**Kick-off memo: programmable classroom quadcopter**

Secondary schools want pupils to see their code move something real, in a normal classroom. We will make a palm-sized programmable quadcopter and a hand-held radio controller. Pupils fly by hand, or send commands from a computer through the controller.

**Volume and cost:** 60,000 sets a year. Aim for a factory cost of 60 US dollars a set.

**Drone**
- Fits a storage tray 155 x 155 mm and 40 mm high; at most 65 g ready to fly.
- Carries 5 g and flies for 7.5 minutes. To suit the schools' chargers, the supply is 3.7 V nominal, with 15 W average draw.
- Holds place and height indoors without outside markers, sees an obstacle ahead and reads colours on the floor.
- If it flies into a flat wall, no blade may touch the wall.
- A pupil changes the battery without tools and can't insert it upside down. A teacher changes a motor without soldering.

**Controller**
- Packs into 165 x 70 x 65 mm, yet gives both hands a hold. It shows text.
- Runs on AA cells (IEC LR6, up to 14.5 x 50.5 mm), which schools stock.
- Reaches 50 m in the open, in the 2.4 GHz band, and can stop all motors at once.

**Both**
- The set, with all cells, weighs at most 240 g.
- Both connect to the schools' Micro-USB leads.
- Both survive a 1 m fall onto a hard floor. Use is indoors and dry, at 10 to 35 °C.

**Our means:** we are a mid-sized maker of electronic toys with our own assembly and test lines. Regional suppliers offer sheet metal, turning, die casting, plastics and rubber moulding, thermoforming, springs, wire forming, printed prototypes, circuit boards and cable sets. Standard motors, sensors and fasteners come from catalogues.

# The design

**What the brief comes down to**

The drone is budgeted at 58 g, so it takes off at 63 g with its payload. Each rotor then carries 15.8 g in hover and needs about twice that for control. At 3.7 V, 15 W is 4.1 A. The hard knocks are falls and walls; flight loads are small.

**1. Rotors that fit the tray**

Four 54.2 mm propellers stand on a 72 mm square. Common 65 mm propellers, with the same gaps, would make the drone about 160 mm wide, over the 155 mm limit. With these it is 138.5 mm square and 34.8 mm high.

**2. Motors the price allows**

Brushless motors last longer, but each needs a three-phase driver. I choose 7 x 20 mm brushed coreless motors, each switched by one MOSFET, with the propeller straight on the 1 mm shaft.
- Hover: 0.71 mN m/A x 1.10 A = 0.78 mN m, against 0.9 rated. A 65 g drone with its payload needs 0.78 x 70 / 63 = 0.87 mN m, and more against the grilles' drag, so the motors' heat must be tested over a whole flight at that weight.
- Full throttle: 2.3 A and an estimated 33 g of lift. 4 x 33 / 63 = 2.1 times the take-off weight.
- Blocked: 3.7 V / 0.75 ohm = 4.9 A. The plugs bear 2.5 A, so a shunt on each motor lets the processor limit it to that.

**3. One frame for deck, arms, guards and motor seats**

Separate guards would need joints exactly where walls hit. The frame is one polypropylene moulding, tough and lighter than nylon.
- The guards reach 69.2 mm from the middle and the blade tips 63.1 mm, so a flat wall meets the guard 6.1 mm earlier. The guards flare outward above their lower edge, which keeps them clear of the blades.
- The guards are low between the rotors and open above, so a finger can reach a blade: the need to keep fingers out is missed. Before release each rotor needs removable grilles, above and below, that keep a child's finger out; the lift they cost must be tested. Their bar spacing, stiffness and fixing to the frame have still to be worked out, at no more than 3 / 8 = 0.38 g each. The model doesn't have them.
- The arms are upside-down channels, 3.5 mm wide and 4.2 mm high, that also carry the motor leads. At full lift the root sees 0.32 N x 30 mm = 9.7 N mm. Its two 0.8 mm webs alone bear that at 9.7 / (2 x 0.8 x 4.2² / 6) = 2 MPa. Falls govern, not flight.
- Windows in the motor pods let the mould's core reach the hooks. Slots over the wire lips do the same from above. So this complex piece needs no side slides.

**4. Holding a motor that lands on its own foot**

Crush ribs centre the can, and two ears hook 0.35 mm over its top. A silicone bumper under it pokes through the pod's floor and is the drone's foot. The landing pushes the motor up against the hooks. The can's rounded edge leaves only 0.35 - 0.25 = 0.1 mm of flat under them, so their hold in a 1 m fall must be worked out before release, and the hooks deepened if it falls short. The leads end in plugs, so a motor change needs no solder.

**5. A battery that is also the switch**

A 530 mAh cell, 38 mm long, would last 0.53 Ah x 3.7 V / 15 W = 7.8 minutes, but only if nearly emptied, and at 4.1 A it gives less than its rated charge. So I choose a 640 mAh pouch cell, 46 mm long, in a case that reaches 11 mm behind the deck, under the guards. It moves the drone's centre of mass about 1.6 mm back, which the flight control must trim. Rated 20C, the cell gives 12.8 A; full throttle takes 4 x 2.3 = 9.2 A. Its case slides in from the rear onto four brass blades, which switches the drone on. Only its lower edges are bevelled, by 2.2 mm, so upside down it stops at the bay's mouth. Side detents hold it, with an estimated 17 N to pull it out. A loose cell on a lead would be lighter, but pupils would pull on the wires.

**6. Sensors where they can see**

The flight board hangs under the deck with the inertial chip, barometer and radio. A time-of-flight sensor looks out of the nose. A second board under the battery carries optical flow, a downward time-of-flight sensor and colour sensors. A milky polycarbonate dome lets the status light through.

**7. Handholds that pack away**

Fixed handles of the same length would make the controller 91 mm high, against 70 mm allowed. So two grips fold flat on its back. A sprung plunger in each drops into a notch, folded or open; I estimate 160 N mm of hold, which is 160 / 37.5 = 4.3 N at the grip's end. The antenna folds along the top edge and swings up clear of the hands.

**8. Two AA cells, not three**

A third cell adds 23 g and takes the set from 216 to 239 g, almost the whole allowance. Two cells need a step-up converter. Steel springs press the cells onto fixed plates. Ribs beside each spring take the cell's rim in a fall, so the spring isn't crushed.

**9. A face that is also the screen cover**

The controller's middle is one smoked polycarbonate window over a 128 x 64 display. Grey ABS cheeks surround the sticks, which are bought two-axis gimbals, soldered to the board and swinging 25° each way. The left shoulder key with the throttle down cuts all motors.

**Making, at 60,000 sets a year**
- Plastics: injection moulded. ABS for covers, cases and keys; polycarbonate where light passes; PA6 for propellers; glass-filled PA6 round the battery blades and for the antenna knuckle; acetal for the plungers. General draft is 0.7°, and most notches where mould halves shut on each other lean 3°.
- Bumpers: pressed in silicone. Barometer foam: die cut.
- Battery blades, cell springs and cell plates: stamped and plated. Detent springs: coiled.
- Boards: FR-4, populated and tested before assembly. Their small chips, lights and colour sensors are not drawn.
- Bought: motors, gimbals, switches, display, sensors, pouch cell, plugs, pins, friction ring, vibration motor and screws.

**Leads**
- Each motor pair climbs a chimney beside its pod and runs behind two lips under the arm to the flight board.
- Four thin cores serve the nose sensor.
- A 14-way flat cable, folded beside the battery, lets the bottom cover lie beside the frame while it is connected.
- A coaxial lead passes through the antenna's knuckle into its blade.

**Assembly of the drone**
1. Lay the dome with its barometer foam in the upturned frame. Fit the range board, then the flight board.
2. Turn the frame upright, drop in the bumpers and press in the motors. Turn it back and plug in their leads.
3. Fit windows and sensor board to the bottom cover, connect it and close it with six screws.
4. Press on the propellers by hand of rotation and slide in the battery.

**Assembly of the controller**
1. Lay the cheeks on the window and heat-stake the round keys and direction pad. Add shoulder keys and antenna.
2. Fit the finished board with two screws, plug in antenna and vibration motor, and close the rear shell with six.
3. Pin on the grips; fit cells and door.

**Service:** for a motor, take out the battery, take off the rotor's grilles, pull the propeller, open six screws, unplug the lead, spring the ears and push the can out.

**Check against the brief**
- Drone size: met, 138.5 x 138.5 x 34.8 mm; the tray leaves the grilles 40 - 34.8 = 5.2 mm of height.
- Drone mass: not shown yet. The budget is 58 g, but the finished pieces may bring it to 62 g, close under 65; the grilles must keep within the 3 g left. To be weighed.
- Set mass: open until the set is weighed. It is 216 g on the same budget, or 220 g with the heavier drone, and 223 g with one of 65 g, against 240 g allowed.
- Payload 5 g: to be tested. The estimated lift is 1.97 times 67 g, or 1.89 times 70 g with a drone of 65 g, less what the grilles take. Both are short of the doubled lift wanted for control. Before release each rotor must lift 2 x 70 / 4 = 35 g behind its grilles, by another propeller or motor, or the drone must get lighter; then steering must be tried at 70 g behind grilles. There is no mount: the load must be taped on, clear of the sensors underneath.
- Supply of 3.7 V: met. Average of 15 W: to be tested.
- Flight time: met by the sum. 0.64 Ah x 3.7 V / 15 W = 9.5 minutes, so 7.5 minutes take 79% of the rated charge; the rest covers what the cell doesn't give at 4.1 A. To be tested with the grilles on.
- Holding place and height, seeing obstacles, reading colours: sensors fitted; to be tested.
- Flat wall: met in shape, by 6.1 mm. How far a guard gives in a fast hit is to be tested.
- Battery and motor change: met as drawn. The battery slides out without tools, its 2.2 mm bevels stop it upside down, and the motors unplug. The estimated 17 N pull is to be tried by pupils.
- Controller size: met, about 145 x 61 x 55 mm folded. Text display: met, 128 x 64 dots. Handholds: two grips fitted; whether 4.3 N at the end keeps each open in use is to be tested, and a stiffer detent spring fitted if not.
- AA cells: they fit, with 50.8 mm of length and 14.8 mm of width and depth for cells up to 50.5 x 14.5 mm. Running from them through the converter is to be tested.
- Radio reach of 50 m in the 2.4 GHz band, motor stop, and commands from a computer through the controller: to be tested.
- Micro-USB: met on both, with two limits. The controller's antenna must be raised to make room for the plug, and on the drone a plug body thicker than about 5 mm needs the battery out.
- Falls of 1 m: to be tested.
- Operation at 10 to 35 °C: to be tested.
- Cost: not costed. Parts, moulds and assembly must be added up against 60 US dollars a set before release. Brushed motors, a one-piece frame without slides and the single window serve it.

**Trade-offs I accept**
- Brushed motors wear, which is why they unplug.
- The steel for pod windows, chimneys and lip slots shuts at only 0.6 to 0.7° and will wear, so those pins are hardened and replaceable.

design.py (build123d, millimetres) builds the pieces and their assembly, and ends with product, the parts list, where each made piece names the folder of its shop programs. Its other words: bodies: what moves as one, the first standing still; joins: how the copies of a body hold; joints: a tree, each at 0 in the pose drawn; holds_by: the pair that keeps a setting, or hand, or load; lifted: off the floor for this move; followers: pushed along until they touch; springs: their two ends; cables: drawn only; order: each copy with the way it comes from, and how far; show: about six seconds of the product at work; beside: lies by the product; limbs: a latch, tab or flap that bends as part of its piece; yearly: how many are made in a year; spec: the ratings, loads, sizes and flows of such a product; drives: what moves each axis; tools: tool points with their payload; balances: it walks, flies, swims or balances. Part 1 of 3:

FILE: design.py
"""CoDrone EDU: a classroom quadcopter and its hand controller."""

import math

from build123d import *


# ---- Drone: nose toward -y, left side toward +x, feet on z = 0 ----
DRAFT = 0.7
SHUT_OFF = 3  # lean of the notches and open ends at which a mould's halves shut on each other
WALL = 1.0
COVE = 0.6  # radius of inside corners, about half a wall
LEAD_IN = 0.3
CRUSH = 0.09  # on the diameter: so deep ribs, lands and knurls bite
ROTOR_PITCH = 72
ROTOR = ROTOR_PITCH / 2
ARM_REACH = ROTOR * math.sqrt(2)
HEADINGS = (-45, -135, 135, 45)  # arms: front left, front right, rear right, rear left
SEAM = 21.5  # underside of the frame, top of the bottom cover
DECK_TOP, CROWN_RADIUS, DECK_BLEND = 31, 90, 2
DECK_FRONT, DECK_REAR = -39.3, 31.5
# Hull, level by level: z, neck half width, neck root, shoulder x, shoulder y, half width at the middle
HULL = ((21.5, 10.3, 25.3, 19.3, 14.6, 20.3), (24.5, 10.1, 25.1, 19.2, 14.3, 20.2), (27.5, 9.2, 25.0, 18.9, 13.2, 19.9),
        (29.7, 7.6, 25.1, 18.3, 11.4, 19.3), (31.2, 5.0, 25.8, 17.3, 9.0, 18.3))
HULL_LEAN = (1.0, 1.0, 1.1, 1.5, 2.1)  # level wall thickness, as a multiple of the true one
# Guard, from the deck's end to the waist: lower edge x, y, z, then lip x, y, z
GUARD = ((9.9, 47.5, 24.7, 5.7, 48.5, 30.8), (10.9, 55.2, 24.8, 6.8, 57.3, 30.9), (15.4, 60.7, 25.0, 12.8, 64.8, 31.3), (22.5, 63.0, 25.3, 22.0, 68.3, 31.9),
         (32.5, 63.4, 25.7, 32.5, 68.9, 32.6), (42.8, 63.6, 26.1, 43.0, 69.2, 33.2), (51.0, 62.0, 26.4, 53.2, 67.3, 33.6), (57.6, 57.6, 26.5, 61.7, 61.7, 33.7),
         (62.0, 51.0, 26.4, 67.3, 53.2, 33.6), (63.6, 42.8, 26.1, 69.2, 43.0, 33.2), (63.4, 32.5, 25.7, 68.9, 32.5, 32.6), (63.0, 23.0, 25.3, 68.4, 22.5, 31.9),
         (60.8, 16.2, 25.0, 65.3, 13.7, 31.4), (56.3, 11.4, 24.7, 59.9, 8.2, 31.0), (52.8, 7.0, 24.6, 57.2, 5.0, 30.7), (52.1, 0, 24.5, 56.7, 0, 30.6))
GUARD_ROOT = (9.95, 24.7, 5.75, 30.75)  # lower edge x, z and lip x, z where it leaves the deck
GUARD_WALL, GUARD_LIP, GUARD_LAND = 0.85, 0.75, 0.5
SKIRT_END = -44.5
ARM_TOP, ARM_WIDTH, ARM_WALL, ARM_ROOT = 25.7, 3.5, 0.8, 21
ARM_BLEND = ((26.1, -0.1), (25, 0.15), (24, 0.7), (23, 1.6))  # distance from the centre, growth of the section
LIPS, LIP_LENGTH, LIP_REACH = (9.8, 23.8), 0.9, 1.0  # wire lips, measured from the motor
STRUT_ANGLE, STRUT_LENGTH, STRUT_WALL = 60, 28.1, 0.85
TAB_AT, TAB_FACE, TAB_FOOT, TAB_HEAD, TAB_LEAN, TAB_TURN = 29, 62.6, 5.2, 8, 7, 2
POD_BOTTOM, POD_FLOOR, POD_RADIUS, POD_FLAT, POD_WINDOW = 2.7, 3.7, 4.7, 3.1, 2.3
CHIMNEY_WIDTH, CHIMNEY_END, CHIMNEY_FACE, CHIMNEY_SILL = 5.2, 7.6, 6.7, 16
MOTOR_D, MOTOR_LENGTH, MOTOR_Z = 7, 20, 5.5  # 720 coreless motor
LEG_RIBS, RIB_WIDTH, RIB_TOP = (39, 141, 219, 321), 0.7, 7.7  # crush ribs at the motor's lower end
EAR_WIDTH, EAR_TOP, HOOK_DEPTH = 2.8, 26.5, 0.35  # two ears on the pod's ring hook over the can
SHAFT_D, SHAFT_OUT = 1, 5.5
BUMPER_D, BUMPER_STEM = 3.2, 2
HUB_D, HUB_Z, HUB_TOP, HUB_BORE, BLADE_Z = 3.7, 26.3, 34.8, 1.05, 31
# Blade, station by station: radius, chord seen from above, blade angle, thickness
BLADE = ((1.2, 2.2, 36, 0.9), (4, 3.4, 33, 0.85), (7, 5.2, 27, 0.8), (10.5, 6.7, 22, 0.75), (14, 7.6, 19, 0.7), (17.5, 7.9, 16.5, 0.7), (21, 7.3, 14.5, 0.7),
         (23.6, 6.1, 13.5, 0.7), (25.5, 4.6, 12.5, 0.65), (26.6, 3.0, 12, 0.62), (27.1, 1.5, 12, 0.6))
BLADE_EDGE, BLADE_CAMBER = 0.45, 0.035
DOME_X, DOME_Y, DOME_AT, DOME_TOP, DOME_EDGE, DOME_SEAT, DOME_PLAY = 13.1, 25.3, 0.8, 33.0, 30.2, 28.3, 0.1
DOME_FLANGE, DOME_WALL = 1.0, 1.2
DOME_LEGS = [(x, DOME_AT + y) for x in (-6.3, 6.3) for y in (-22, 22)]
KEY_AT, KEY_WIDTH, KEY_ROOT, KEY_SLOT = -31.6, 4.6, -35.8, 1.0
KEY_TONGUE, KEY_STEM = 0.75, -30.5  # thickness of the tongue, and place of its plunger
NOSE_TIP, NOSE_HALF, NOSE_LEDGE, NOSE_ROOF, EYE_WIDTH, EYE_HEIGHT, EYE_RIM = -44.4, 5.3, 28.4, 26.8, 6.6, 2.9, 0.8
# Nose, level by level: z, half width, front
NOSE = ((SEAM, NOSE_HALF, -43.85), (23.3, 5.25, -43.75), (26.5, 4.8, -42.8), (26.75, 4.75, -42.45), (28, 4.55, -42.25), (NOSE_LEDGE, 4.3, -41.85))
SCREW_D, SCREW_PILOT, SCREW_CLEAR, BOSS_D = 1.4, 1.1, 1.6, 3.1
COVER_SCREWS = [(side * x, y) for side in (1, -1) for x, y in ((5.4, -32.5), (16.4, -8), (16.4, 8))]
SPIGOT, SPIGOT_D, SPIGOT_BORE, COVER_CLEAR = 1, 3, 3.3, 1.7  # the frame's six bosses enter the cover's tubes by so much, with play for the shrinkage of both
BOARD_SCREWS = ((6.5, -27.4), (-6.5, -27.4), (6, 28), (-6, 28))
BOARD_PEGS, PEG_D, PEG_HOLE = ((15.9, 0), (-15.9, 0)), 1.5, 1.7
RANGE_SCREWS = ((2.4, -39.1), (-2.4, -39.1))
BOARD_T, FLIGHT_Z, SENSOR_Z = 0.8, 24.6, 8.7
RANGE_Y, RANGE_Z, RANGE_WIDTH, RANGE_HEIGHT = -40.6, 19, 7.8, 7  # back and lower edge of the range board
RANGE_GROOVE, RANGE_PULL = 0.55, 0.15  # depth of its two grooves; its screws' bosses end short, so that the washers clamp it
COVER_BOTTOM, COVER_WALL_END, TRAY_END = 5.8, 20, 31
# Bottom cover, level by level: z, front, half width at the front, neck half width, shoulder x, half width at the middle
COVER = ((5.8, -29.0, 6.6, 7.6, 17.3, 18.0), (7.3, -30.8, 7.2, 8.4, 18.6, 19.3), (15.5, -39.3, 7.3, 8.9, 18.9, 19.7), (17.3, -41.2, 7.3, 9.1, 19.0, 19.9), (21.5, -42.0, 7.3, 9.3, 19.2, 20.2))
FLOW_AT, FLOOR_RANGE_AT, PAIR_AT, COLOUR_AT = 0, -11, 11, (-22.5, 23)  # along the underside
SENSOR_SCREWS = [(x, y) for x in (-9.6, 9.6) for y in (-12, 12)]
SENSOR_SCREW_D, SENSOR_SCREW_LENGTH, SENSOR_PILOT = 1.2, 3.5, 1
PACK_Z, PACK_SEAM, PACK_TOP, PACK_WALL = 10.3, 15.5, 20.8, 1.2
PACK_FRONT, PACK_SHOULDER, PACK_END, PACK_HALF, PACK_DETENT = -23.5, 32, 43, 13.4, 16.6
PACK_BEVEL = 2.2  # on its two lower edges only: upside down it stops on the key blocks at the bay's mouth
DETENT_D, DETENT_OUT = 3, 0.55  # spreads the cover's walls by 0.45 a side: about 17 N to pull the battery out
PACK_WINDOWS, PACK_WINDOW_LENGTH = (-8.1, 7.3, 22.7), 11.4
PACK_BOARD_Y = -16.6
CELL_SIZE, CELL_AT = (23, 46, 7.5), 7.9  # 640 mAh pouch cell
PACK_BOARD_SIZE, PACK_PINS = (21, 7.9), ((4, 39), (-4, 39))
CONTACT_PITCH, CONTACT_Y, CONTACT_T, CONTACT_WIDTH, CONTACT_Z, CONTACT_END = 2.5, -26, 0.46, 2.6, 12, -18.5  # battery blades
CONTACTS = [CONTACT_PITCH * (1.5 - k) for k in range(4)]  # x of plus, the thermistor's two, and minus
HOLDER_WALL, HOLDER_Z, HOLDER_PEG, HOLDER_PEG_D = 0.95, 11.1, -30, 2  # the blades' holder, and its peg in the cover
SOCKET_REACH, SOCKET_SIZE = 16.5, (5.5, 4.25, 3.4)  # 1.25 mm two-pole sockets, mouth from the centre
SWITCH_HEIGHT, SWITCH_TRAVEL, SWITCH_GAP, USB_DEPTH = 1.9, 0.25, 0.1, 5.4
BARO_AT, BARO_TOP, FOAM_SIZE = (-5.5, 15), 26.3, (5, 5, 3)
FLAT_CABLE_X, FLAT_CABLE_FOLDS = 8.4, (14.1, 16, 17.9)  # the mouths of its sockets, and its three runs beside the battery
PAIR_ROOT = 18.8  # of the pairing key's tongue
# The range board's four cores, in the order of their pins: x and z of each one's hole, and x in the plug
RIBBON_HOLES, RIBBON_CORES = ((-0.6, 2.2), (-0.6, 3.4), (0.6, 3.4), (0.6, 2.2)), (-1.2, -0.4, 0.4, 1.2)
RIBBON_Y, RIBBON_SOCKET = -32.6, (5.4, 2, 3.9)  # JST SUR, four poles, top entry, with its plug

# ---- Controller: x to its right, y toward the antenna, z out of its face; the sticks stand on y = 0 ----
CONTROLLER_AT, CONTROLLER_TURN, CONTROLLER_TILT = (145.3, -72.7, 29.76), -45, 75
CASE = [(0, -29.6, 525), (69.2, -21.0, 4.5), (74.2, 0.5, 75), (70.5, 20.0, 5), (56, 25.5, 85), (42.5, 28.2, 2), (39.3, 26.5, 2)]
CASE_TOP, CASE_WALL, CASE_SEAM, CASE_BACK = 26.5, 1.5, -14, -21
CHEEK_LINE = [(50.4, -30), (29.6, -5), (29.6, 10.9), (59.8, 32)]  # where the grey ends meet the window
APRON_HALF, APRON_TOP = 42.8, -2.8  # the rear shell closes the bottom edge under the window
RIDGE_Y, RIDGE_Z, RIDGE_SLOPE = 3.3, 0.3, 1.8
STICK_X, STICK_PIVOT, STICK_TIP, STICK_SWING = 50.5, -5.3, 19, 25
GIMBAL_LEGS, POT_AT, POT_PITCH = [(x, y) for x in (-5, 5) for y in (-6, 6)], 7.6, 2.5  # four frame legs, and the potentiometers' pins
MOUND_RADIUS, MOUND_TOP, GATE_WIDTH, GATE_RADIUS = 16.1, 3.5, 17, 5.8
SKIRT_RADIUS, SKIRT_RIM, LEVER_D, LEVER_TOP, STEM_D, CROWN_D, CROWN_TEETH = 11.2, 2.8, 3, 13, 6.2, 8.6, 12
KEY_D, KEY_TOP, KEY_ARM_Z, KEY_ARM_T, KEY_ARM, KEY_SPREAD, KEY_PLAY = 7.6, 0.9, -2.4, 1.1, 9, 56, 0.2
KEY_BOW, KEY_ARM_WIDTH, STAKE_D, STAKE_HEIGHT = 5.3, 1.2, 2.8, 0.7  # a key's spring bow and arms, and the heads of its pegs
CORNER_KEY, MENU_KEY = (65.2, 15.2, 211), (27.6, -13.9, 282)  # right-hand ones: x, y, heading of their spring arms
PAD_Y, PAD_PEG, PAD_GAP, PAD_WEB, PAD_ARROWS = -14.9, (16, -5.6), 1.1, 1.25, (9.2, 3.5)
PAD = [(4, -6, 0.6), (6.1, -3.1, 0.5), (12.6, -3.1, 0.6), (14.1, -1.6, 0.6), (14.1, 1.6, 0.6), (12.6, 3.1, 0.6), (6.1, 3.1, 0.5), (4, 6, 0.6)]
PAD_SWITCHES = ((9.5, 0), (-9.5, 0), (0, 4.5), (0, -4.5))
PAD_ARM, PAD_ARM_T = ((0, -5.7), (0, -7.5), (12, -7.5), PAD_PEG), 1
PAD_SWITCH_SIZE = (4.5, 3.5, 9)  # width, height of the body and over the button
SHOULDER_AT, SHOULDER_TILT, SHOULDER_LENGTH, SHOULDER_FRONT, SHOULDER_PLUNGER = (54.3, 24.9), 15.5, 19.2, -4, 4.8
LCD_SIZE, LCD_VIEW, LCD_Y, LCD_FRONT = (44, 28.5), (40.2, 24.2), 9.6, -3.2
LCD_HEADER_X, LCD_PINS = 20.3, [LCD_Y + 2.54 * (2.5 - k) for k in range(6)]  # it stands on two headers of 2.54 pitch
USB_X, USB_RECESS = 28.3, (12, 4.8, 0.4)
ANTENNA_AT, ANTENNA_Z, ANTENNA_RADIUS, ANTENNA_THICK = (-31.9, 31.3), -8, 3.6, 8
ANTENNA_STEP, ANTENNA_LENGTH, ANTENNA_TIP, ANTENNA_SLOT, ANTENNA_SWING = 42.5, 68.1, 2.5, 4.4, 176
KNUCKLE_RADIUS, KNUCKLE_HEAD, KNUCKLE_NECK, KNUCKLE_BASE, PIN_D = 2.2, 3, (-2.6, 4.6), 4.9, 2
PIVOT_Z, PIVOT_LENGTH, RING_GAP, RING_CUP = -5, 8, 0.8, 4.3  # the antenna's pin, and the cup for its friction ring
COAX_D, COAX_COMBS, COAX_SLOT = 1.1, (14, 32, 60), 0.9  # the antenna's lead and its slotted ribs: two pinch its jacket, the last guides its bared end
COAX_X, COAX_NOTCH, COAX_SOCKET = 2.95, 19, (-17, 20.3)  # it passes a notch in the board's edge to a socket on the back
MAIN_T, PIN_OUT = 1.2, 0.5  # the board, and how far pins stand through it
CHEEK_SCREWS, TOP_SCREW, WINDOW_SCREW = ((63.5, -13), (45, 16.5)), (39, 21), (19.3, -13.3)  # right-hand ones
CASE_SCREWS = [(side * x, y) for side in (1, -1) for x, y in (*CHEEK_SCREWS, TOP_SCREW)]  # through rear shell and board
WINDOW_SCREWS = [(side * WINDOW_SCREW[0], WINDOW_SCREW[1]) for side in (1, -1)]  # through the board alone
DOWELS, DOWEL_REACH = ((*CHEEK_SCREWS[0], 200), (*CHEEK_SCREWS[1], 205), (*WINDOW_SCREW, 90)), 5  # bosses with a rib to a peg in the board, and its heading
TONGUE_Y, TONGUE_REACH, TONGUE_Z = (-9, 14.5), 1.5, -1.55  # the window reaches under each cheek
RIM_LIP = (1.6, 2.55, 1.7)  # the rear shell's lip inside the front's walls: its two faces from the outline, and its height
CASE_SCREW_D, CASE_PILOT, CASE_CLEAR, CASE_BOSS = 2.3, 1.85, 2.5, 4.7
HUMP_BACK, DOOR_T, DOOR_HALF, DOOR_FOOT, DOOR_TOP = -34, 1.4, 29.5, -20.6, 17.2
DOOR_SCREW, DOOR_WELL, DOOR_TONGUES = (0, -17.6), 2, (-14, 14)
BAY_HALF, BAY_Y, BAY_FLOOR, CELL_Y, CELL_Z, AA_LENGTH = 28.3, (-14, 16), -17.8, (8.4, -6.4), -25.1, 50.3  # two AA cells
SPRING_X, SPRING_T, SPRING_WIDTH, SPRING_TAB = 27.1, 0.2, 9.5, 8  # at the cells' minus ends
SPRING_BENDS, SPRING_RUNS, SPRING_RADIUS, SPRING_TAB_LENGTH = (11, -46), (3.2, 8.8, 2.4), 1.2, 2
SPRING_PRELOAD = 2.1  # its free nose stands so much further in: 7 N on a cell of 50.3, 3.3 N on one of 49.2
PLATE_T, PLATE_WIDTH, PLATE_LENGTH, PLATE_TONGUE, PLATE_BEND, PLATE_RADIUS = 0.3, 5.6, 12.5, (2.8, 2.2), 30, 0.6  # fixed plate at their plus ends
GUARD_GAP, GUARD_PROUD = 6, 0.65  # two ribs before that plate admit only a cell's pip
CELL_ROOM, SPRING_WAY = 50.8, SPRING_WIDTH + 1  # from that plate to two stops beside the spring, for an AA cell (IEC LR6), and the gap between them
GRIP_X, GRIP_PIVOT, GRIP_WIDTH, GRIP_LENGTH, GRIP_RADIUS, GRIP_WALL = 51, (-17.9, -26.6), 22, 37.5, 5.15, 1.2
GRIP_LIP, LUG_WIDTH, LUG_RADIUS, GRIP_PIN, GRIP_PIN_HEAD = (27, 4.5), 7, 4.2, 20, (3.2, 0.8)
GRIP_SCREWS, GRIP_SEAT = [(side * x, y) for x, y in ((4, 29), (6.9, 7.5)) for side in (1, -1)], 1.4
# A sprung plunger in each grip drops into a 90 degree notch of the lug, folded and open: 31 N hold 160 N mm without friction
NOTCH_APEX, PLUNGER_SIZE, PLUNGER_NOSE, PLUNGER_FLANGE, PLUNGER_TRAVEL = 2.9, (6.2, 3.6), 1, (10, 11.2), (-0.6, 1.2)
DETENT_WIRE, DETENT_OUTER, DETENT_COILS, DETENT_FREE, DETENT_FITTED = 0.9, 6, 9, 19.5, 14
BUZZ_AT, BUZZ_SIZE, BUZZ_SOCKET = (-50.5, -6), (10, 2.7), (-38.5, 9)  # coin vibration motor, and the mouth of its socket


def mirrored(half):
    """The corners (x, y, radius) of a whole outline, from those with x >= 0 in anticlockwise order."""
    return [*half, *((-x, y, r) for x, y, r in reversed(half) if x)]


def oblong(x0, x1, y0, y1, radius=0):
    return [(x0, y0, radius), (x1, y0, radius), (x1, y1, radius), (x0, y1, radius)]


def outline(corners, z=0.0, inset=0.0):
    """A face at height z through anticlockwise corners (x, y, radius), moved in by inset."""
    points, edges, ends = [Vector(x, y, z) for x, y, _ in corners], [], []
    for k, point in enumerate(points):
        come, go = (point - points[k - 1]).normalized(), (points[(k + 1) % len(points)] - point).normalized()
        turn = math.atan2(come.cross(go).Z, come.dot(go))
        point += Vector(0, 0, 1).cross(come + go) * (inset / (1 + come.dot(go)))
        radius = corners[k][2] and max(corners[k][2] - math.copysign(1, turn) * inset, 0.2)
        run = radius * math.tan(abs(turn) / 2)
        ends.append((point - come * run, come, point + go * run))
    for k, (start, come, end) in enumerate(ends):
        if corners[k][2]:
            edges.append(Edge.make_tangent_arc(start, come, end))
        edges.append(Edge.make_line(end, ends[(k + 1) % len(ends)][0]))
    return Face(Wire(edges))


def lean(height, angle=DRAFT):
    return abs(height) * math.tan(math.radians(angle))


def stepped(corners, *levels):
    """A solid through one outline at several (z, inset)."""
    return Solid.make_loft([outline(corners, z, inset).outer_wire() for z, inset in levels], ruled=True)


def drafted(corners, wide, narrow, angle=DRAFT, inset=0.0):
    """A solid that has the outline at height wide and tapers toward height narrow."""
    return stepped(corners, (wide, inset), (narrow, inset + lean(wide - narrow, angle)))


def shut_off(corners, wide, narrow, true, angle=SHUT_OFF, inset=0.0):
    """A notch or open end that has the outline at height true, and tapers from height wide toward height narrow."""
    return drafted(corners, wide, narrow, angle, inset - lean(wide - true, angle))


def post(x, y, d, wide, narrow, angle=DRAFT):
    """A round boss or core pin, d across at height wide, that tapers toward height narrow."""
    plane = Plane((x, y, wide), z_dir=(0, 0, narrow - wide))
    if not angle:
        return Solid.make_cylinder(d / 2, abs(narrow - wide), plane)
    return Solid.make_cone(d / 2, d / 2 - lean(wide - narrow, angle), abs(narrow - wide), plane)


def block(x0, x1, y0, y1, z0, z1):
    return Solid.make_box(abs(x1 - x0), abs(y1 - y0), abs(z1 - z0), Plane((min(x0, x1), min(y0, y1), min(z0, z1))))


def coved(room, way, radius=COVE):
    """A room or pocket with the edges of its top (way 1) or bottom (-1) rounded."""
    return room.fillet(radius, room.faces().sort_by(Axis.Z)[-1 if way > 0 else 0].edges())


def rooted(rib, floor, radius=COVE):
    """A rib or boss with a fillet round its root, on a patch of the level floor that it stands on."""
    box = rib.bounding_box()
    patch = block(box.min.X - 1, box.max.X + 1, box.min.Y - 1, box.max.Y + 1, floor, floor + math.copysign(2, floor - box.center().Z))
    joined = rib.fuse(patch).solid()
    ground = min(joined.faces().filter_by(Axis.Z), key=lambda face: abs(face.center().Z - floor))
    return joined.fillet(radius, ground.inner_wires()[0].edges())


def polygon(points):
    return Face(Wire.make_polygon(points))


def turned(profile):
    """A solid of revolution about z through (radius, z)."""
    return Solid.revolve(polygon([(r, 0, z) for r, z in profile]), 360, Axis.Z)


def peg(x, y, foot, tip, d=PEG_D):
    """A peg with a lead-in at its tip."""
    r, way = d / 2, math.copysign(LEAD_IN, tip - foot)
    return Pos(x, y) * turned([(0, foot), (r, foot), (r, tip - way), (r - LEAD_IN, tip), (0, tip)])


def bore(x, y, d, mouth, floor):
    """A hole for a peg or spigot, with a lead-in at its mouth."""
    r, way = d / 2, math.copysign(LEAD_IN, floor - mouth)
    return Pos(x, y) * turned([(0, mouth), (r + LEAD_IN, mouth), (r, mouth + way), (r, floor), (0, floor)])


def prism(plane, points, half):
    """A solid through points (u, v) of a plane, to both sides of it."""
    return Solid.extrude(plane.offset(-half) * polygon(points), plane.z_dir * 2 * half)


def key_slot(y, root, z):
    """The slot round a key's tongue, which ends in a half round about y."""
    along = (Align.CENTER, Align.MAX if root < y else Align.MIN)
    with BuildSketch(Plane.XY.offset(z)) as slot:
        with Locations((0, y)):
            Circle(KEY_WIDTH / 2 + KEY_SLOT)
            Rectangle(KEY_WIDTH + 2 * KEY_SLOT, abs(y - root), align=along)
            Circle(KEY_WIDTH / 2, mode=Mode.SUBTRACT)
            Rectangle(KEY_WIDTH, abs(y - root), align=along, mode=Mode.SUBTRACT)
    return Solid.extrude(slot.sketch.face(), (0, 0, 2))


def oval(a, b, y, z):
    return Face(Wire([Edge.make_ellipse(a, b, Plane((0, y, z)))]))


def both_sides(shape):
    return [shape, shape.mirror(Plane.YZ)]


# ---- Frame ----
POD_PLACES = [Rot(0, 0, heading) * Pos(ARM_REACH, 0) for heading in HEADINGS]  # x points outward along the arm


def hull(wall=0.0):
    """The body between the arms, under its crowned deck; with wall, the room inside it."""
    levels = []
    for (z, neck, root, shoulder_x, shoulder_y, half), factor in zip(HULL, HULL_LEAN):
        more, end = wall * (factor - 1), lean(z - SEAM) * (2 * wall / WALL - 1)  # the end walls are drawn with the core on both faces
        corners = [(neck - more, DECK_FRONT + end, 0), (neck - more, -root + more, 4), (shoulder_x - more / 2, more - shoulder_y, 4), (half - more / 2, 0, 120),
                   (shoulder_x - more / 2, shoulder_y + 0.5 - more, 4), (neck - more - 0.3, root + 1.2 - more, 4), (neck - more - 0.3, DECK_REAR - end, 0)]
        levels.append(outline(mirrored(corners), z - wall * (z == SEAM), wall).outer_wire())
    crown = Solid.make_cylinder(CROWN_RADIUS - wall, 100, Plane((0, -50, DECK_TOP - CROWN_RADIUS), x_dir=(1, 0, 0), z_dir=(0, 1, 0)))
    body = (Solid.make_loft(levels) & crown).solid()
    if wall:
        return body
    deck = body.faces().sort_by(Axis.Z)[-1]
    return body.fillet(DECK_BLEND, [edge for edge in deck.edges() if abs(edge.center().X) > 1])


def guard_stations():
    """Lower edge and lip of the left guard, from the deck's front end round to its rear end."""
    x, z, lip_x, lip_z = GUARD_ROOT
    root = lambda y, inward=0: (x - inward, y, z, lip_x - inward, y, lip_z)
    front = [(a, -b, c, d, -e, f) for a, b, c, d, e, f in GUARD]
    rows = [root(DECK_FRONT + 0.5, -0.12), root(-43, -0.05), *front, *GUARD[-2::-1], root(43.5, 0.1), root(39.5, 0.2), root(35.2, 0.25), root(DECK_REAR - 0.5, 0.3)]
    return [(Vector(row[:3]), Vector(row[3:])) for row in rows]


def guard_plane(low, lip):
    """Maps (outward, z) of a guard section into space, and gives its flare."""
    out = Vector(lip.X - low.X, lip.Y - low.Y, 0)
    return (lambda s, z: Vector(low.X, low.Y, z) + out.normalized() * s), out.length


def guard():
    """The left guard: a bell-mouthed band."""
    sections = []
    for low, lip in guard_stations():
        at, flare = guard_plane(low, lip)
        knee = low.Z + 0.8 * (lip.Z - low.Z)
        foot, inner, outer, under = at(0, low.Z), at(0, low.Z + GUARD_LAND), at(GUARD_WALL + 0.1, low.Z), at(flare, lip.Z - GUARD_LIP)
        sections.append(Wire([Edge.make_line(foot, inner), Edge.make_bezier(inner, at(0.3 * flare, knee), lip), Edge.make_line(lip, under),
                              Edge.make_bezier(under, at(0.3 * flare + 0.8 * GUARD_WALL, knee - 0.65 * GUARD_WALL), outer), Edge.make_line(outer, foot)]))
    return Solid.make_loft(sections)


def tab_places():
    """The eight tabs that tie struts to guards: x runs along the guard, y points outward."""
    return [Rot(0, 0, turn) * Pos(side * TAB_AT, TAB_FACE) * Rot(0, 0, side * TAB_TURN) for turn in (0, 90, 180, 270) for side in (1, -1)]


def tab():
    """Rounded at its foot, and blended into the guard's lower edge."""
    half = [(TAB_FOOT / 2, SEAM, 0.7), (TAB_HEAD / 2, ARM_TOP - 0.5, 1), (TAB_HEAD / 2 + 1.4, ARM_TOP + 0.2, 0), (TAB_HEAD / 2 + 1.4, ARM_TOP + 2, 0)]
    out = lean(ARM_TOP - SEAM, TAB_LEAN)
    section = [(0, SEAM), (1, SEAM), (out + 0.9, ARM_TOP), (out + 0.7, ARM_TOP + 1.2), (out, ARM_TOP)]
    return Solid.extrude(Plane.XZ.offset(1) * outline(mirrored(half)), (0, 4, 0)) & prism(Plane.YZ, section, TAB_HEAD)


def strut():
    """From the pod to its tab, where it widens and rises into the guard."""
    top, end, half = ARM_TOP - 0.1, STRUT_LENGTH, STRUT_WALL / 2
    plan = [(4, -half, 0), (end - 1.3, -half, 1.5), (end + 0.1, -1.2, 0), (end + 1.4, -1.2, 0), (end + 1.4, 1.2, 0), (end + 0.1, 1.2, 0), (end - 1.3, half, 1.5), (4, half, 0)]
    side = [(3, SEAM), (end, SEAM), (end + 0.5, top), (end + 0.7, top + 1), (end - 0.3, top + 0.25), (end - 1.5, top), (3, top)]
    return drafted(plan, SEAM, top + 2) & prism(Plane.XZ, side, 2)


def pod_well():
    """The motor's bore, less its short straight crush ribs, with the windows and the lead chimney that open out of it."""
    slot = lambda z, end, half: outline(oblong(-end, -2, -half, half), z).outer_wire()
    half, top = CHIMNEY_WIDTH / 2 - 0.9, ARM_TOP + 2
    r = (MOTOR_D - CRUSH) / 2
    side = -RIB_WIDTH / 2
    leg_rib = Solid.extrude(polygon([(r, side, POD_FLOOR), (4, side, POD_FLOOR), (4, side, RIB_TOP + 3), (r, side, RIB_TOP)]), (0, RIB_WIDTH, 0))
    seat = post(0, 0, MOTOR_D + 0.02 + 2 * lean(top - POD_FLOOR, 0.55), top, POD_FLOOR, 0.55).cut(*(Rot(0, 0, angle) * leg_rib for angle in LEG_RIBS))
    mouth = turned([(0, ARM_TOP - 0.45), (r - 0.05, ARM_TOP - 0.45), (3.87, ARM_TOP), (3.95, top), (0, top)])
    windows = drafted(oblong(-POD_WINDOW, POD_WINDOW, -POD_FLAT - 0.13, POD_FLAT + 0.13), top, POD_FLOOR)
    upper = drafted(oblong(-CHIMNEY_FACE - 0.13, -2, -half, half), top, CHIMNEY_SILL)
    lower = Solid.make_loft([slot(CHIMNEY_SILL + 0.5, CHIMNEY_FACE - 1.1, 1.05), slot(POD_FLOOR + 0.3, CHIMNEY_FACE - 1.5, 0.9)], ruled=True)
    return seat.fuse(mouth, windows, upper, lower).clean()


def ear():
    """Two crush ribs that centre the can's upper end, and over them a hook with a lead-in. The ring springs oval to let the can pass."""
    r, catch, tip = (MOTOR_D - CRUSH) / 2, MOTOR_Z + MOTOR_LENGTH, MOTOR_D / 2 - HOOK_DEPTH
    ring = turned([(r, SEAM), (POD_RADIUS - 0.1, SEAM), (POD_RADIUS - 0.15, EAR_TOP), (3.6, EAR_TOP), (tip, catch + 0.3), (tip, catch), (r, catch)])
    return ring & block(-EAR_WIDTH / 2, EAR_WIDTH / 2, tip, 6, SEAM, EAR_TOP)


def ear_room():
    """Between an ear's two ribs, up to its hook."""
    return drafted(oblong(-0.7, 0.7, 2.5, 3.85), SEAM - 0.5, MOTOR_Z + MOTOR_LENGTH)


def arm_channel():
    """The wire channel under an arm, without its lips."""
    half, roof = ARM_WIDTH / 2 - ARM_WALL, ARM_TOP - ARM_WALL
    return drafted(oblong(ARM_ROOT - ARM_REACH - 2, -CHIMNEY_FACE + 0.2, -half, half), SEAM - 1, roof)


def lip_places():
    return [Pos(-at, 0) * Rot(0, 0, 180 * k) for k, at in enumerate(LIPS)]


def lip_slot():
    """The opening in the arm's roof over a lip."""
    half = ARM_WIDTH / 2 - ARM_WALL
    return drafted(oblong(-LIP_LENGTH / 2 - 0.1, LIP_LENGTH / 2 + 0.1, half - LIP_REACH - 0.6, half + 0.1), ARM_TOP + 1, SEAM + ARM_WALL)


def arm_root():
    """The blend from an arm into the hull."""
    def section(reach, more):
        half, top = ARM_WIDTH / 2 + more, ARM_TOP + more
        corners = [(-half, SEAM, 0), (half, SEAM, 0), (half - 0.06, top, 0.9 + more), (0.06 - half, top, 0.9 + more)]
        return Plane.YZ.offset(reach - ARM_REACH) * outline(corners).outer_wire()
    return Solid.make_loft([section(*station) for station in ARM_BLEND])


def arm_and_pod():
    """One arm with its pod and two struts; the motor's axis is z."""
    half, arm, leg_height = CHIMNEY_WIDTH / 2, ARM_WIDTH / 2, SEAM - POD_BOTTOM
    level = lambda z, end, width: outline(oblong(-end, -2, -width, width), z).outer_wire()
    with BuildPart() as pod:
        with BuildSketch(Plane.XZ):  # legs, round on the outside
            with BuildLine():
                FilletPolyline((0, POD_BOTTOM), (POD_RADIUS - 0.05 - lean(leg_height), POD_BOTTOM), (POD_RADIUS - 0.05, SEAM), radius=1)
                Polyline((POD_RADIUS - 0.05, SEAM), (0, SEAM), (0, POD_BOTTOM))
            make_face()
        revolve(axis=Axis.Z)
        add(drafted(oblong(-6, 6, -POD_FLAT, POD_FLAT), SEAM, 0), mode=Mode.INTERSECT)
        add(post(0, 0, 2 * POD_RADIUS, SEAM, ARM_TOP))  # ring
        add(post(0, 0, BUMPER_STEM + 2.4, POD_BOTTOM, POD_BOTTOM - 0.6, 35))  # foot boss
        add(drafted(oblong(-CHIMNEY_END, -2, -half, half), SEAM, ARM_TOP))  # chimney
        add(Solid.make_loft([level(SEAM, CHIMNEY_FACE, half), level(CHIMNEY_SILL - 1, CHIMNEY_FACE - lean(SEAM - CHIMNEY_SILL + 1), half - 0.1),
                             level(CHIMNEY_SILL - 3.5, CHIMNEY_FACE - 0.4, 1.85), level(POD_BOTTOM + 0.5, CHIMNEY_FACE - 0.7, 1.7)], ruled=True))
        with BuildSketch(Plane.YZ.offset(-CHIMNEY_END + 0.5)):  # arm
            Polygon((-arm, SEAM), (arm, SEAM), (arm - 0.05, ARM_TOP - 0.5), (arm - 0.5, ARM_TOP), (0.5 - arm, ARM_TOP), (0.05 - arm, ARM_TOP - 0.5), align=None)
        extrude(amount=ARM_ROOT - ARM_REACH + CHIMNEY_END - 0.5)
        add(arm_root())
        add([Rot(0, 0, side * STRUT_ANGLE) * strut() for side in (1, -1)])
        add([pod_well(), arm_channel(), post(0, 0, BUMPER_STEM, 0, POD_FLOOR, 0)], mode=Mode.SUBTRACT)
        for turn in (0, 180):
            add(Rot(0, 0, turn) * ear())
            add(Rot(0, 0, turn) * ear_room(), mode=Mode.SUBTRACT)
        for place in lip_places():
            add(place * block(-LIP_LENGTH / 2, LIP_LENGTH / 2, arm - ARM_WALL - LIP_REACH, arm - 0.3, SEAM, SEAM + ARM_WALL))
            add(place * lip_slot(), mode=Mode.SUBTRACT)
    return pod.part


def nose(wall=0.0):
    """The nose that holds the front range sensor; with wall, its room."""
    levels = [(SEAM - wall, *NOSE[0][1:]), NOSE[1], (NOSE_ROOF + WALL - wall, 4.9, -42.7)] if wall else NOSE
    plans = [outline(mirrored([(half - wall, front + wall, 0.8), (half - wall, DECK_FRONT + 0.4 + 3 * wall, 0)]), z) for z, half, front in levels]
    return Solid.make_loft([plan.outer_wire() for plan in plans], ruled=True)


def eye_outline(y, more=0.0):
    return Plane.XZ.offset(-y) * outline(oblong(-EYE_WIDTH / 2, EYE_WIDTH / 2, SEAM - EYE_HEIGHT / 2, SEAM + EYE_HEIGHT / 2, 0.9), inset=-more)


def eye():
    """The front range sensor's window, half in the frame and half in the cover."""
    return Solid.extrude(eye_outline(NOSE_TIP - 1), (0, 3, 0))


def eye_bezel(z0, z1):
    """The part between two heights of the bevelled rim round the eye."""
    rim = Solid.make_loft([eye_outline(NOSE_TIP, EYE_RIM).outer_wire(), eye_outline(NOSE_TIP + 1.1, EYE_RIM + 0.8).outer_wire()], ruled=True)
    return rim & block(-NOSE_HALF - 1, NOSE_HALF + 1, NOSE_TIP - 1, DECK_FRONT, z0, z1)


def range_guides():
    """Ribs before and behind the range board's two sides, and the stop for its upper edge."""
    half, front = RANGE_WIDTH / 2, RANGE_Y - BOARD_T
    ribs = [drafted(oblong(x, NOSE_HALF, y0, y1), NOSE_ROOF, SEAM) for x, y0, y1 in ((half - RANGE_GROOVE, NOSE_TIP, RANGE_Y + 0.5), (RANGE_SCREWS[0][0], RANGE_Y - 0.3, RANGE_Y + 1.5))]
    groove = stepped(oblong(-half, half, front, RANGE_Y), (SEAM, -LEAD_IN), (SEAM + 0.5, -0.07), (NOSE_ROOF, -0.02))
    return [*both_sides(ribs[0].fuse(ribs[1]) - groove), drafted(oblong(-0.5, 0.5, NOSE_TIP, RANGE_Y + 0.4), NOSE_ROOF, RANGE_Z + RANGE_HEIGHT)]


def skirt():
    """The left wall that runs on from the neck under the guard."""
    x = HULL[0][1] - 0.05
    level = lambda z, end, inner, outer: outline(oblong(x - inner, x - outer, end, DECK_FRONT + 0.3), z).outer_wire()
    return Solid.make_loft([level(SEAM, SKIRT_END, 1.1, 0), level(24.9, SKIRT_END + 0.1, 1.05, 0.2), level(27.2, SKIRT_END + 0.2, 1.5, 1.2)], ruled=True)


def usb_notch():
    return drafted(oblong(-4, 4, DECK_REAR - 2, DECK_REAR + 1), SEAM - 1, FLIGHT_Z + 0.1)


def frame_bosses():
    top = DECK_TOP + 0.1
    bosses = [post(x, y, BOSS_D + 0.2, top, SEAM) for x, y in COVER_SCREWS]
    bosses += [drafted(oblong(*sorted((x, x * 1.2)), y - 1, y + 1), top, SEAM + 0.5) for x, y in COVER_SCREWS if abs(x) > 10]  # ties to the wall
    bosses += [post(x, y, BOSS_D, top, FLIGHT_Z + BOARD_T) for x, y in (*BOARD_SCREWS, *BOARD_PEGS)]
    bosses += [peg(x, y, FLIGHT_Z + BOARD_T, FLIGHT_Z - 0.4) for x, y in BOARD_PEGS]
    return bosses


def make_frame():
    collar = Solid.extrude(oval(DOME_X + 1.1, DOME_Y + 1.1, DOME_AT, DOME_SEAT), (0, 0, 3))
    with BuildPart() as frame:
        add(hull())
        add([nose(), eye_bezel(SEAM, NOSE_LEDGE)])
        add(both_sides(guard()))
        add(both_sides(skirt()))
        add([place * tab() for place in tab_places()])
        arm = arm_and_pod()
        add([place * arm for place in POD_PLACES])
        add(hull(WALL).cut(collar, *frame_bosses()), mode=Mode.SUBTRACT)
        add([nose(WALL).cut(*range_guides()), eye(), usb_notch()], mode=Mode.SUBTRACT)
        add([place * (arm_channel() & block(-40, -LIPS[1] - 1, -2, 2, 0, 30)) for place in POD_PLACES], mode=Mode.SUBTRACT)
        add([post(x, y, BOSS_D - 0.1, NOSE_LEDGE - 0.5, RANGE_Z + RANGE_PULL) for x, y in RANGE_SCREWS])
        add([peg(x, y, SEAM, SEAM - SPIGOT, SPIGOT_D) for x, y in COVER_SCREWS])
        extrude(oval(DOME_X + DOME_PLAY, DOME_Y + DOME_PLAY, DOME_AT, DOME_SEAT - 1), 5, dir=(0, 0, 1), mode=Mode.SUBTRACT)
        add(key_slot(KEY_AT, KEY_ROOT, DECK_TOP - WALL - 0.5), mode=Mode.SUBTRACT)
        add(post(0, KEY_AT, KEY_WIDTH - 0.6, DECK_TOP - 0.2, DECK_TOP + 0.4, 30))  # key pip
        add(block(-KEY_WIDTH / 2 - 0.5, KEY_WIDTH / 2 + 0.5, KEY_ROOT, KEY_STEM + 1.5, DECK_TOP - WALL - 0.2, DECK_TOP - KEY_TONGUE), mode=Mode.SUBTRACT)
        add(post(0, KEY_STEM, 1.4, DECK_TOP - KEY_TONGUE + 0.2, FLIGHT_Z + BOARD_T + SWITCH_HEIGHT + SWITCH_GAP, 0))  # plunger
        with BuildSketch(Plane.YZ):  # bevel on the deck's front edge
            Polygon((DECK_FRONT - 0.3, NOSE_LEDGE), (DECK_FRONT - 0.05, NOSE_LEDGE), (DECK_FRONT, DECK_TOP - 0.7), (DECK_FRONT + 0.8, DECK_TOP + 0.1), (DECK_FRONT - 0.3, DECK_TOP + 0.1), align=None)
        extrude(amount=NOSE_HALF - 0.3, both=True, mode=Mode.SUBTRACT)
        add([block(x - 0.6, x + 0.6, NOSE_TIP + 1, DECK_FRONT - 1.7, NOSE_LEDGE - 0.7, NOSE_LEDGE + 1) for x in (-1.8, 1.8)], mode=Mode.SUBTRACT)  # notches in the nose
        pilots = [(COVER_SCREWS, SEAM - SPIGOT, 4.8), (BOARD_SCREWS, FLIGHT_Z + BOARD_T, 3.8), (RANGE_SCREWS, RANGE_Z, 4.7)]
        add([post(x, y, SCREW_PILOT + 0.05, z, z + depth) for places, z, depth in pilots for x, y in places], mode=Mode.SUBTRACT)
    return frame.part


# ---- Dome ----
FOAM_Z = BARO_TOP - 0.2  # the foam is stuck to the dome; its bare face lies on the barometer's vent


def dome_cap(wall=0.0):
    """A domed oval cap on a short upright side."""
    a, b, edge, top, base = DOME_X - wall, DOME_Y - wall, DOME_EDGE - wall / 2, DOME_TOP - wall, DOME_SEAT - 1 - wall
    arc = Edge.make_bezier((a, 0, edge), (a, 0, (edge + top) / 2), (0.55 * a, 0, top), (0, 0, top))
    side = Wire.make_polygon([(0, 0, top), (0, 0, base), (a, 0, base), (a, 0, edge)], close=False)
    round_cap = Solid.revolve(Face(Wire([arc, *side.edges()])), 360, Axis.Z)
    return Pos(0, DOME_AT) * round_cap.transform_geometry(Matrix([[1, 0, 0, 0], [0, b / a, 0, 0], [0, 0, 1, 0]]))


def make_dome():
    with BuildPart() as dome:
        add(dome_cap() & block(-20, 20, -30, 30, DOME_SEAT - 0.5, 40))
        extrude(oval(DOME_X + DOME_FLANGE, DOME_Y + DOME_FLANGE, DOME_AT, DOME_SEAT), DOME_WALL, dir=(0, 0, -1))  # flange under the deck
        add(dome_cap(DOME_WALL), mode=Mode.SUBTRACT)
        add([post(x, y, 1.3, DOME_SEAT - 0.5, FLIGHT_Z + BOARD_T, 0) for x, y in DOME_LEGS])  # legs on the flight board
        seat = FOAM_Z + FOAM_SIZE[2]
        add((post(*BARO_AT, FOAM_SIZE[0] - 0.3, DOME_TOP, seat) - post(*BARO_AT, FOAM_SIZE[0] - 2.4, seat, DOME_TOP)) & dome_cap(DOME_WALL / 2))  # seat of the foam
    return dome.part


# ---- Propellers ----
def blade_line(station, hand):
    """Trailing edge, crest and leading edge of a blade section's middle line; hand is 1 for anticlockwise."""
    radius, chord, angle, _ = station
    rise = chord / 2 * math.tan(math.radians(angle))
    return Vector(radius, -hand * chord / 2, BLADE_Z - rise), Vector(radius, 0, BLADE_Z + BLADE_CAMBER * chord), Vector(radius, hand * chord / 2, BLADE_Z + rise)


def propeller(hand):
    sections = []
    for station in BLADE:
        trail, crest, lead = blade_line(station, hand)
        edge, middle = Vector(0, 0, BLADE_EDGE / 2), Vector(0, 0, station[3] / 2 / math.cos(math.radians(station[2])))
        sections.append(Face(Wire([Edge.make_three_point_arc(trail + edge, crest + middle, lead + edge), Edge.make_line(lead + edge, lead - edge),
                                   Edge.make_three_point_arc(lead - edge, crest - middle, trail - edge), Edge.make_line(trail - edge, trail + edge)])))
    r, nose_z = HUB_D / 2, HUB_TOP - HUB_D / 2
    with BuildPart() as prop:
        blade = loft(sections)
        add(Rot(0, 0, 180) * blade)
        with BuildSketch(Plane.XZ):
            with BuildLine():
                Polyline((0, HUB_TOP), (0, HUB_Z), (r - 0.12, HUB_Z), (r, BLADE_Z), (r - 0.03, nose_z))
                TangentArc((0, HUB_TOP), (r - 0.03, nose_z), tangent=(1, 0))
            make_face()
        revolve(axis=Axis.Z)
        with BuildSketch(Plane.XY.offset(HUB_Z)):  # three flat lands grip the shaft
            Circle(HUB_BORE / 2)
            RegularPolygon((SHAFT_D - CRUSH) / 2, 3, major_radius=False, mode=Mode.INTERSECT)
        extrude(amount=MOTOR_Z + MOTOR_LENGTH + SHAFT_OUT - HUB_Z, mode=Mode.SUBTRACT)
        add(post(0, 0, HUB_BORE + 0.55, HUB_Z, HUB_Z + 0.4, 45), mode=Mode.SUBTRACT)  # lead-in
    return prop.part


def make_propeller_ccw():
    return propeller(1)


def make_propeller_cw():
    return propeller(-1)


# ---- Bottom cover ----
COVER_SEAT = SEAM - SPIGOT - WALL  # of its screws

def tub(wall=0.0):
    """The cover's outer body; with wall, its room."""
    levels = []
    for k, (z, front, front_half, neck, shoulder, half) in enumerate(COVER):
        back = (COVER[-1][4] - shoulder) * 0.7
        corners = [(front_half, front, 2), (neck, -26 + back, 3), (shoulder, -14.6 + back, 4), (half, 0, 120), (shoulder, 15.1 - back, 4),
                   (14.2 - back, 21.3 - back, 3), (13.9 - back, 24.5 - back, 3), (9 - back, TRAY_END - back, 2)]
        height = z + wall * (1, 0.5, 0.4, 0.3, 1)[k]
        levels.append(outline(mirrored(corners), height, wall * (0.6 if k == 0 else 1)).outer_wire())
    return Solid.make_loft(levels, ruled=True)


def chin(wall=0.0):
    """The lower half of the nose; with wall, its room."""
    def level(z, half, front):
        return outline(mirrored([(half - wall, front + wall, 0.8), (half - wall, -38, 0)]), z).outer_wire()
    return Solid.make_loft([level(17.5 + wall, NOSE_HALF - 0.6, -42.6 - 0.6 * wall), level(19 + wall / 2, NOSE_HALF - 0.1, NOSE[0][2] + 0.15), level(SEAM + wall, *NOSE[0][1:])], ruled=True)


def battery_gate():
    """The open rear of the cover, over its tray; the battery's tab stays behind it."""
    return [shut_off(oblong(-20, 20, COVER_WALL_END, 40), SEAM + 1, PACK_Z - 0.1, PACK_Z)]


def cover_openings():
    """Screw wells, light notches and sensor openings: all that is formed from below."""
    low, floor = COVER_BOTTOM - 2, COVER_BOTTOM + WALL + 0.2
    wells = [post(x, y, 3.5, low, COVER_SEAT, 0.6) for x, y in COVER_SCREWS]
    side = shut_off(oblong(15.5, 22, -3.2, 3.2), low, 9, floor)
    front = Pos(14, -19) * Rot(0, 0, -41) * shut_off(oblong(-3, 3, -3, 3), low, 11.2, floor)
    rear = Pos(11.5, 27.2) * Rot(0, 0, 37) * shut_off(oblong(-2.8, 3, -2, 2), low, 9, floor)
    sensors = [post(0, y, 5, low, floor, 0) for y in COLOUR_AT]
    sensors.append(drafted(oblong(-3.4, 3.4, FLOW_AT - 3.4, FLOW_AT + 3.4, 0.5), low, floor))
    sensors.append(drafted(oblong(-3, 3, FLOOR_RANGE_AT - 2, FLOOR_RANGE_AT + 2, 1), low, floor))
    return wells + both_sides(side) + both_sides(front) + both_sides(rear) + sensors


def pack_bevel(inset=0.0, end=PACK_END + 2, ramp=0.0):
    """All that lies over the battery's two bevels, moved inward by inset. With ramp, it sinks toward its rear end."""
    def section(y, sink):
        z = PACK_Z + PACK_BEVEL - PACK_HALF + inset * math.sqrt(2) - sink
        return polygon([(0, y, z), (30, y, z + 30), (-30, y, z + 30)]).outer_wire()
    stations = [(end - 3 * ramp, 0), (end, ramp)] if ramp else [(end, 0)]
    return Solid.make_loft([section(y, sink) for y, sink in ((PACK_FRONT - 2, 0), *stations)], ruled=True)


def battery_rail(y0, y1):
    """One of the battery's two bevels slides on it."""
    return drafted(oblong(11.3, 12.4, y0, y1), COVER_BOTTOM + 0.3, PACK_Z + 0.95) - pack_bevel(0, y1, 0.8)


def range_screw_room(x, y):
    return Pos(x, y) * turned([(0, RANGE_Z - 1.35), (1.1, RANGE_Z - 1.35), (1.55, RANGE_Z - 0.8), (1.55, RANGE_Z - 0.5), (2.42, RANGE_Z - 0.5), (2.46, SEAM + 1), (0, SEAM + 1)])


def make_bottom_cover():
    low, floor = COVER_BOTTOM + 0.3, COVER_BOTTOM + WALL
    inside = [rooted(post(x, y, 5.5, low, SEAM, 0.6), floor) for x, y in COVER_SCREWS]  # screw tubes
    inside += [drafted(oblong(*sorted((x, x + math.copysign(4.5, x))), y - 2.4, y + 2.4), low, SEAM) for x, y in COVER_SCREWS]  # ties to the wall
    inside += [rail for y0, y1 in ((-14, -4.5), (4.5, 16)) for rail in both_sides(rooted(battery_rail(y0, y1), floor))]
    guide = [(PACK_HALF + 0.05, -13.5, 0), (PACK_HALF + 1.25, -13.5, 0), (PACK_HALF + 1.25, -11.4, 0), (16.6, -10.3, 0), (16.6, -8, 0), (PACK_HALF + 0.05, -8, 0)]
    inside += both_sides(drafted(guide, low, PACK_SEAM))  # guides for the battery's nose
    inside.append(post(0, HOLDER_PEG, HOLDER_PEG_D + 2.6, low, HOLDER_Z - 0.2))  # takes the blade holder's peg
    face, edge, end = PACK_HALF + 0.02, PACK_DETENT + 1.15, COVER_WALL_END + 1
    catch = [(face, edge, 0), (18, edge, 0), (18, end, 0), (face + 1.1, end, 0), (face, edge + 0.9, 0)]
    inside += both_sides(drafted(catch, low, SEAM, 0.5))  # catches for the battery's detents, with a lead-in of 25 degrees
    inside += both_sides(rooted(drafted(oblong(5.4, 12, PACK_FRONT - 1.2, PACK_FRONT), low, PACK_SEAM - 1), floor))  # battery stops
    inside += [rooted(post(x, y, 3, low, SENSOR_Z, 0), floor) for x, y in SENSOR_SCREWS]
    with BuildPart() as cover:
        add([tub(), chin(), eye_bezel(COVER_BOTTOM, SEAM)])
        (z0, y0, *_), (z1, y1, *_) = COVER[1:3]
        add(prism(Plane.YZ, [(y0 + 0.3, z0), (y1 + 0.3, z1), (y1 - 0.2, z1 - 0.4), (y0 - 0.8, z0 + 0.2)], 2.5))  # keel under the chin
        add(post(0, PAIR_AT, KEY_WIDTH - 0.6, COVER_BOTTOM, COVER_BOTTOM - 0.3, 30))  # pip of the pairing key
        add(drafted(oblong(-4.9, 4.9, FLOW_AT - 4.9, FLOW_AT + 4.9, 1.5), low, COVER_BOTTOM - 1.1, 20))  # bezel of the flow lens
        add(tub(WALL).cut(*inside), mode=Mode.SUBTRACT)
        add([chin(WALL), eye(), *(range_screw_room(x, y) for x, y in RANGE_SCREWS)], mode=Mode.SUBTRACT)
        add(battery_gate(), mode=Mode.SUBTRACT)
        key = drafted(oblong(11.3, PACK_HALF - 0.1, COVER_WALL_END + 1.1, COVER_WALL_END + 3.6), low, PACK_Z + PACK_BEVEL - 0.5)
        add(both_sides((key & tub(WALL / 10)) - pack_bevel(-0.07)))  # key blocks
        add(cover_openings(), mode=Mode.SUBTRACT)
        add(key_slot(PAIR_AT, PAIR_ROOT, COVER_BOTTOM - 0.5), mode=Mode.SUBTRACT)
        add(block(-KEY_WIDTH / 2 - 0.5, KEY_WIDTH / 2 + 0.5, PAIR_AT - KEY_WIDTH / 2 - 0.5, PAIR_ROOT, SENSOR_Z - SWITCH_HEIGHT - SWITCH_GAP, SENSOR_Z), mode=Mode.SUBTRACT)
        add(bore(0, HOLDER_PEG, HOLDER_PEG_D + 0.2, HOLDER_Z - 0.2, HOLDER_Z - 2.1), mode=Mode.SUBTRACT)
        add([bore(x, y, SPIGOT_BORE, SEAM, SEAM - SPIGOT) for x, y in COVER_SCREWS], mode=Mode.SUBTRACT)
        add([post(x, y, COVER_CLEAR, COVER_SEAT, SEAM, 0) for x, y in COVER_SCREWS], mode=Mode.SUBTRACT)
        add([post(x, y, SENSOR_PILOT, COVER_BOTTOM, SENSOR_Z, 0) for x, y in SENSOR_SCREWS], mode=Mode.SUBTRACT)
    return cover.part


def make_colour_window():
    with BuildPart() as window:
        with BuildSketch(Plane.XZ):
            Polygon((0, 0), (2.2, 0), (2.4, 0.3), (2.4, WALL), (3.2, WALL), (3.2, WALL + 0.6), (0, WALL + 0.6), align=None)
        revolve(axis=Axis.Z)
    return window.part


def make_bumper():
    with BuildPart() as bumper:
        with BuildSketch(Plane.XZ):
            with BuildLine():
                FilletPolyline((0, 0), (BUMPER_STEM / 2, 0), (BUMPER_STEM / 2, POD_FLOOR), radius=0.7)
                Polyline((BUMPER_STEM / 2, POD_FLOOR), (BUMPER_D / 2, POD_FLOOR), (BUMPER_D / 2 - 0.1, MOTOR_Z), (0, MOTOR_Z), (0, 0))
            make_face()
        revolve(axis=Axis.Z)
    return bumper.part


def make_barometer_foam():
    with BuildPart() as foam:
        Box(*FOAM_SIZE, align=(Align.CENTER, Align.CENTER, Align.MIN))
    return foam.part


# ---- Battery ----
def pack_plan(r):
    return mirrored([(6.5, PACK_FRONT, r), (PACK_HALF, PACK_FRONT + 6.9, r), (PACK_HALF, PACK_SHOULDER, r), (8, PACK_SHOULDER + 5.5, 0.6), (9.5, PACK_END - 1.7, r), (0, PACK_END + 0.7, 24)])


def pack_half(face, wall=0.0):
    """One half of the battery case, from the seam to its face; with wall, its room."""
    way = math.copysign(1, face - PACK_SEAM)
    taper = lean(face - PACK_SEAM)
    if wall:
        half = stepped(pack_plan(wall + COVE + 0.2), (PACK_SEAM - way, wall), (face - way * wall, wall + taper + 0.02))
        half = coved(half, way) if way > 0 else half  # the lower one has its two bevels
    else:
        half = stepped(pack_plan(1.2), (PACK_SEAM, 0), (face - way * 0.4, taper), (face, taper + 0.4))
    return half & pack_bevel(0.85 * wall)


def funnel(x, width, mouth, end, flare):
    """The plan of a slot along y that widens toward its mouth."""
    half = width / 2
    return [(x - half - flare, mouth - 1, 0), (x + half + flare, mouth - 1, 0), (x + half + flare, mouth, 0), (x + half, mouth + 2 * flare, 0),
            (x + half, end, 0), (x - half, end, 0), (x - half, mouth + 2 * flare, 0), (x - half - flare, mouth, 0)]


def contact_slots():
    return [shut_off(funnel(x, 1.1, PACK_FRONT, PACK_FRONT + 3.4, 0.25), PACK_SEAM + 0.5, PACK_Z - 0.5, CONTACT_Z + 0.5) for x in CONTACTS]


def pack_shell(face):
    way, half = math.copysign(1, face - PACK_SEAM), PACK_BOARD_SIZE[0] / 2
    floor = face - way * PACK_WALL / 2
    with BuildPart() as shell:
        add(pack_half(face))
        if way > 0:  # detents, high up, where the cover's walls give
            add(both_sides(post(PACK_HALF + DETENT_OUT - DETENT_D / 2, PACK_DETENT, DETENT_D, PACK_SEAM, face - 1.5)))
        add(pack_half(face, PACK_WALL), mode=Mode.SUBTRACT)
        add(both_sides(drafted(oblong(half - 0.9, PACK_HALF - 0.6, PACK_BOARD_Y, PACK_BOARD_Y + 1.35), floor, PACK_SEAM) & pack_bevel(0.3)))  # ribs behind the board
        add([post(x, y, 3.75, floor, PACK_SEAM) for x, y in PACK_PINS])
    return shell.part


def make_battery_top():
    with BuildPart() as top:
        add(pack_shell(PACK_TOP))
        with BuildSketch(Plane.XY.offset(PACK_TOP)):
            with Locations(*((0, y) for y in PACK_WINDOWS)):
                RectangleRounded(16, PACK_WINDOW_LENGTH, 0.5)
        extrude(amount=-PACK_WALL, mode=Mode.SUBTRACT)
        add([post(x, y, PEG_HOLE, PACK_SEAM, PACK_SEAM + 2.5, 0) for x, y in PACK_PINS], mode=Mode.SUBTRACT)
    return top.part


def make_battery_bottom():
    with BuildPart() as bottom:
        add(pack_shell(PACK_Z))
        with BuildSketch(Plane.XY.offset(PACK_Z)):
            with Locations(*((x, y) for x in (-4.8, 4.8) for y in PACK_WINDOWS)):
                RectangleRounded(6.6, PACK_WINDOW_LENGTH, 0.5)
        extrude(amount=PACK_WALL, mode=Mode.SUBTRACT)
        add([peg(x, y, PACK_SEAM, PACK_SEAM + 2) for x, y in PACK_PINS])  # locating pins
        add(drafted(oblong(-0.8, 0.8, PACK_END - 6, PACK_END - 1, 0.5), PACK_Z, PACK_Z - 0.5, 10))  # tab
        add(post(0, PACK_END - 5, 1.9, PACK_Z, PACK_Z - 0.8, 20))  # its pip
        add(contact_slots(), mode=Mode.SUBTRACT)
        add(block(CONTACTS[0] + 1, CONTACTS[-1] - 1, PACK_FRONT + 3, PACK_FRONT + 4.2, PACK_Z, PACK_Z + 0.25), mode=Mode.SUBTRACT)  # groove behind the slots
    return bottom.part


def battery_blade_corners():
    """The flat blade: its leg is soldered through the flight board and its foot enters the battery."""
    y0, y1, top = CONTACT_Y - CONTACT_WIDTH / 2, CONTACT_Y + CONTACT_WIDTH / 2, CONTACT_Z + CONTACT_WIDTH
    tab0, tab1, tip = y0 + 0.5, y1 - 0.5, FLIGHT_Z + BOARD_T + 0.8
    return [(y0, CONTACT_Z, 1), (CONTACT_END, CONTACT_Z, 1), (CONTACT_END, top, 1), (y1, top, 0.6), (y1, FLIGHT_Z, 0.24), (tab1, FLIGHT_Z, 0),
            (tab1, tip, 0.4), (tab0, tip, 0.4), (tab0, FLIGHT_Z, 0), (y0, FLIGHT_Z, 0.24)]


def make_battery_blade():
    with BuildPart() as blade:
        extrude(outline(battery_blade_corners()), CONTACT_T)
    return blade.part


BLADE_SEATS = [Pos(x - CONTACT_T / 2, 0, 0) * Plane.YZ.location for x in CONTACTS]
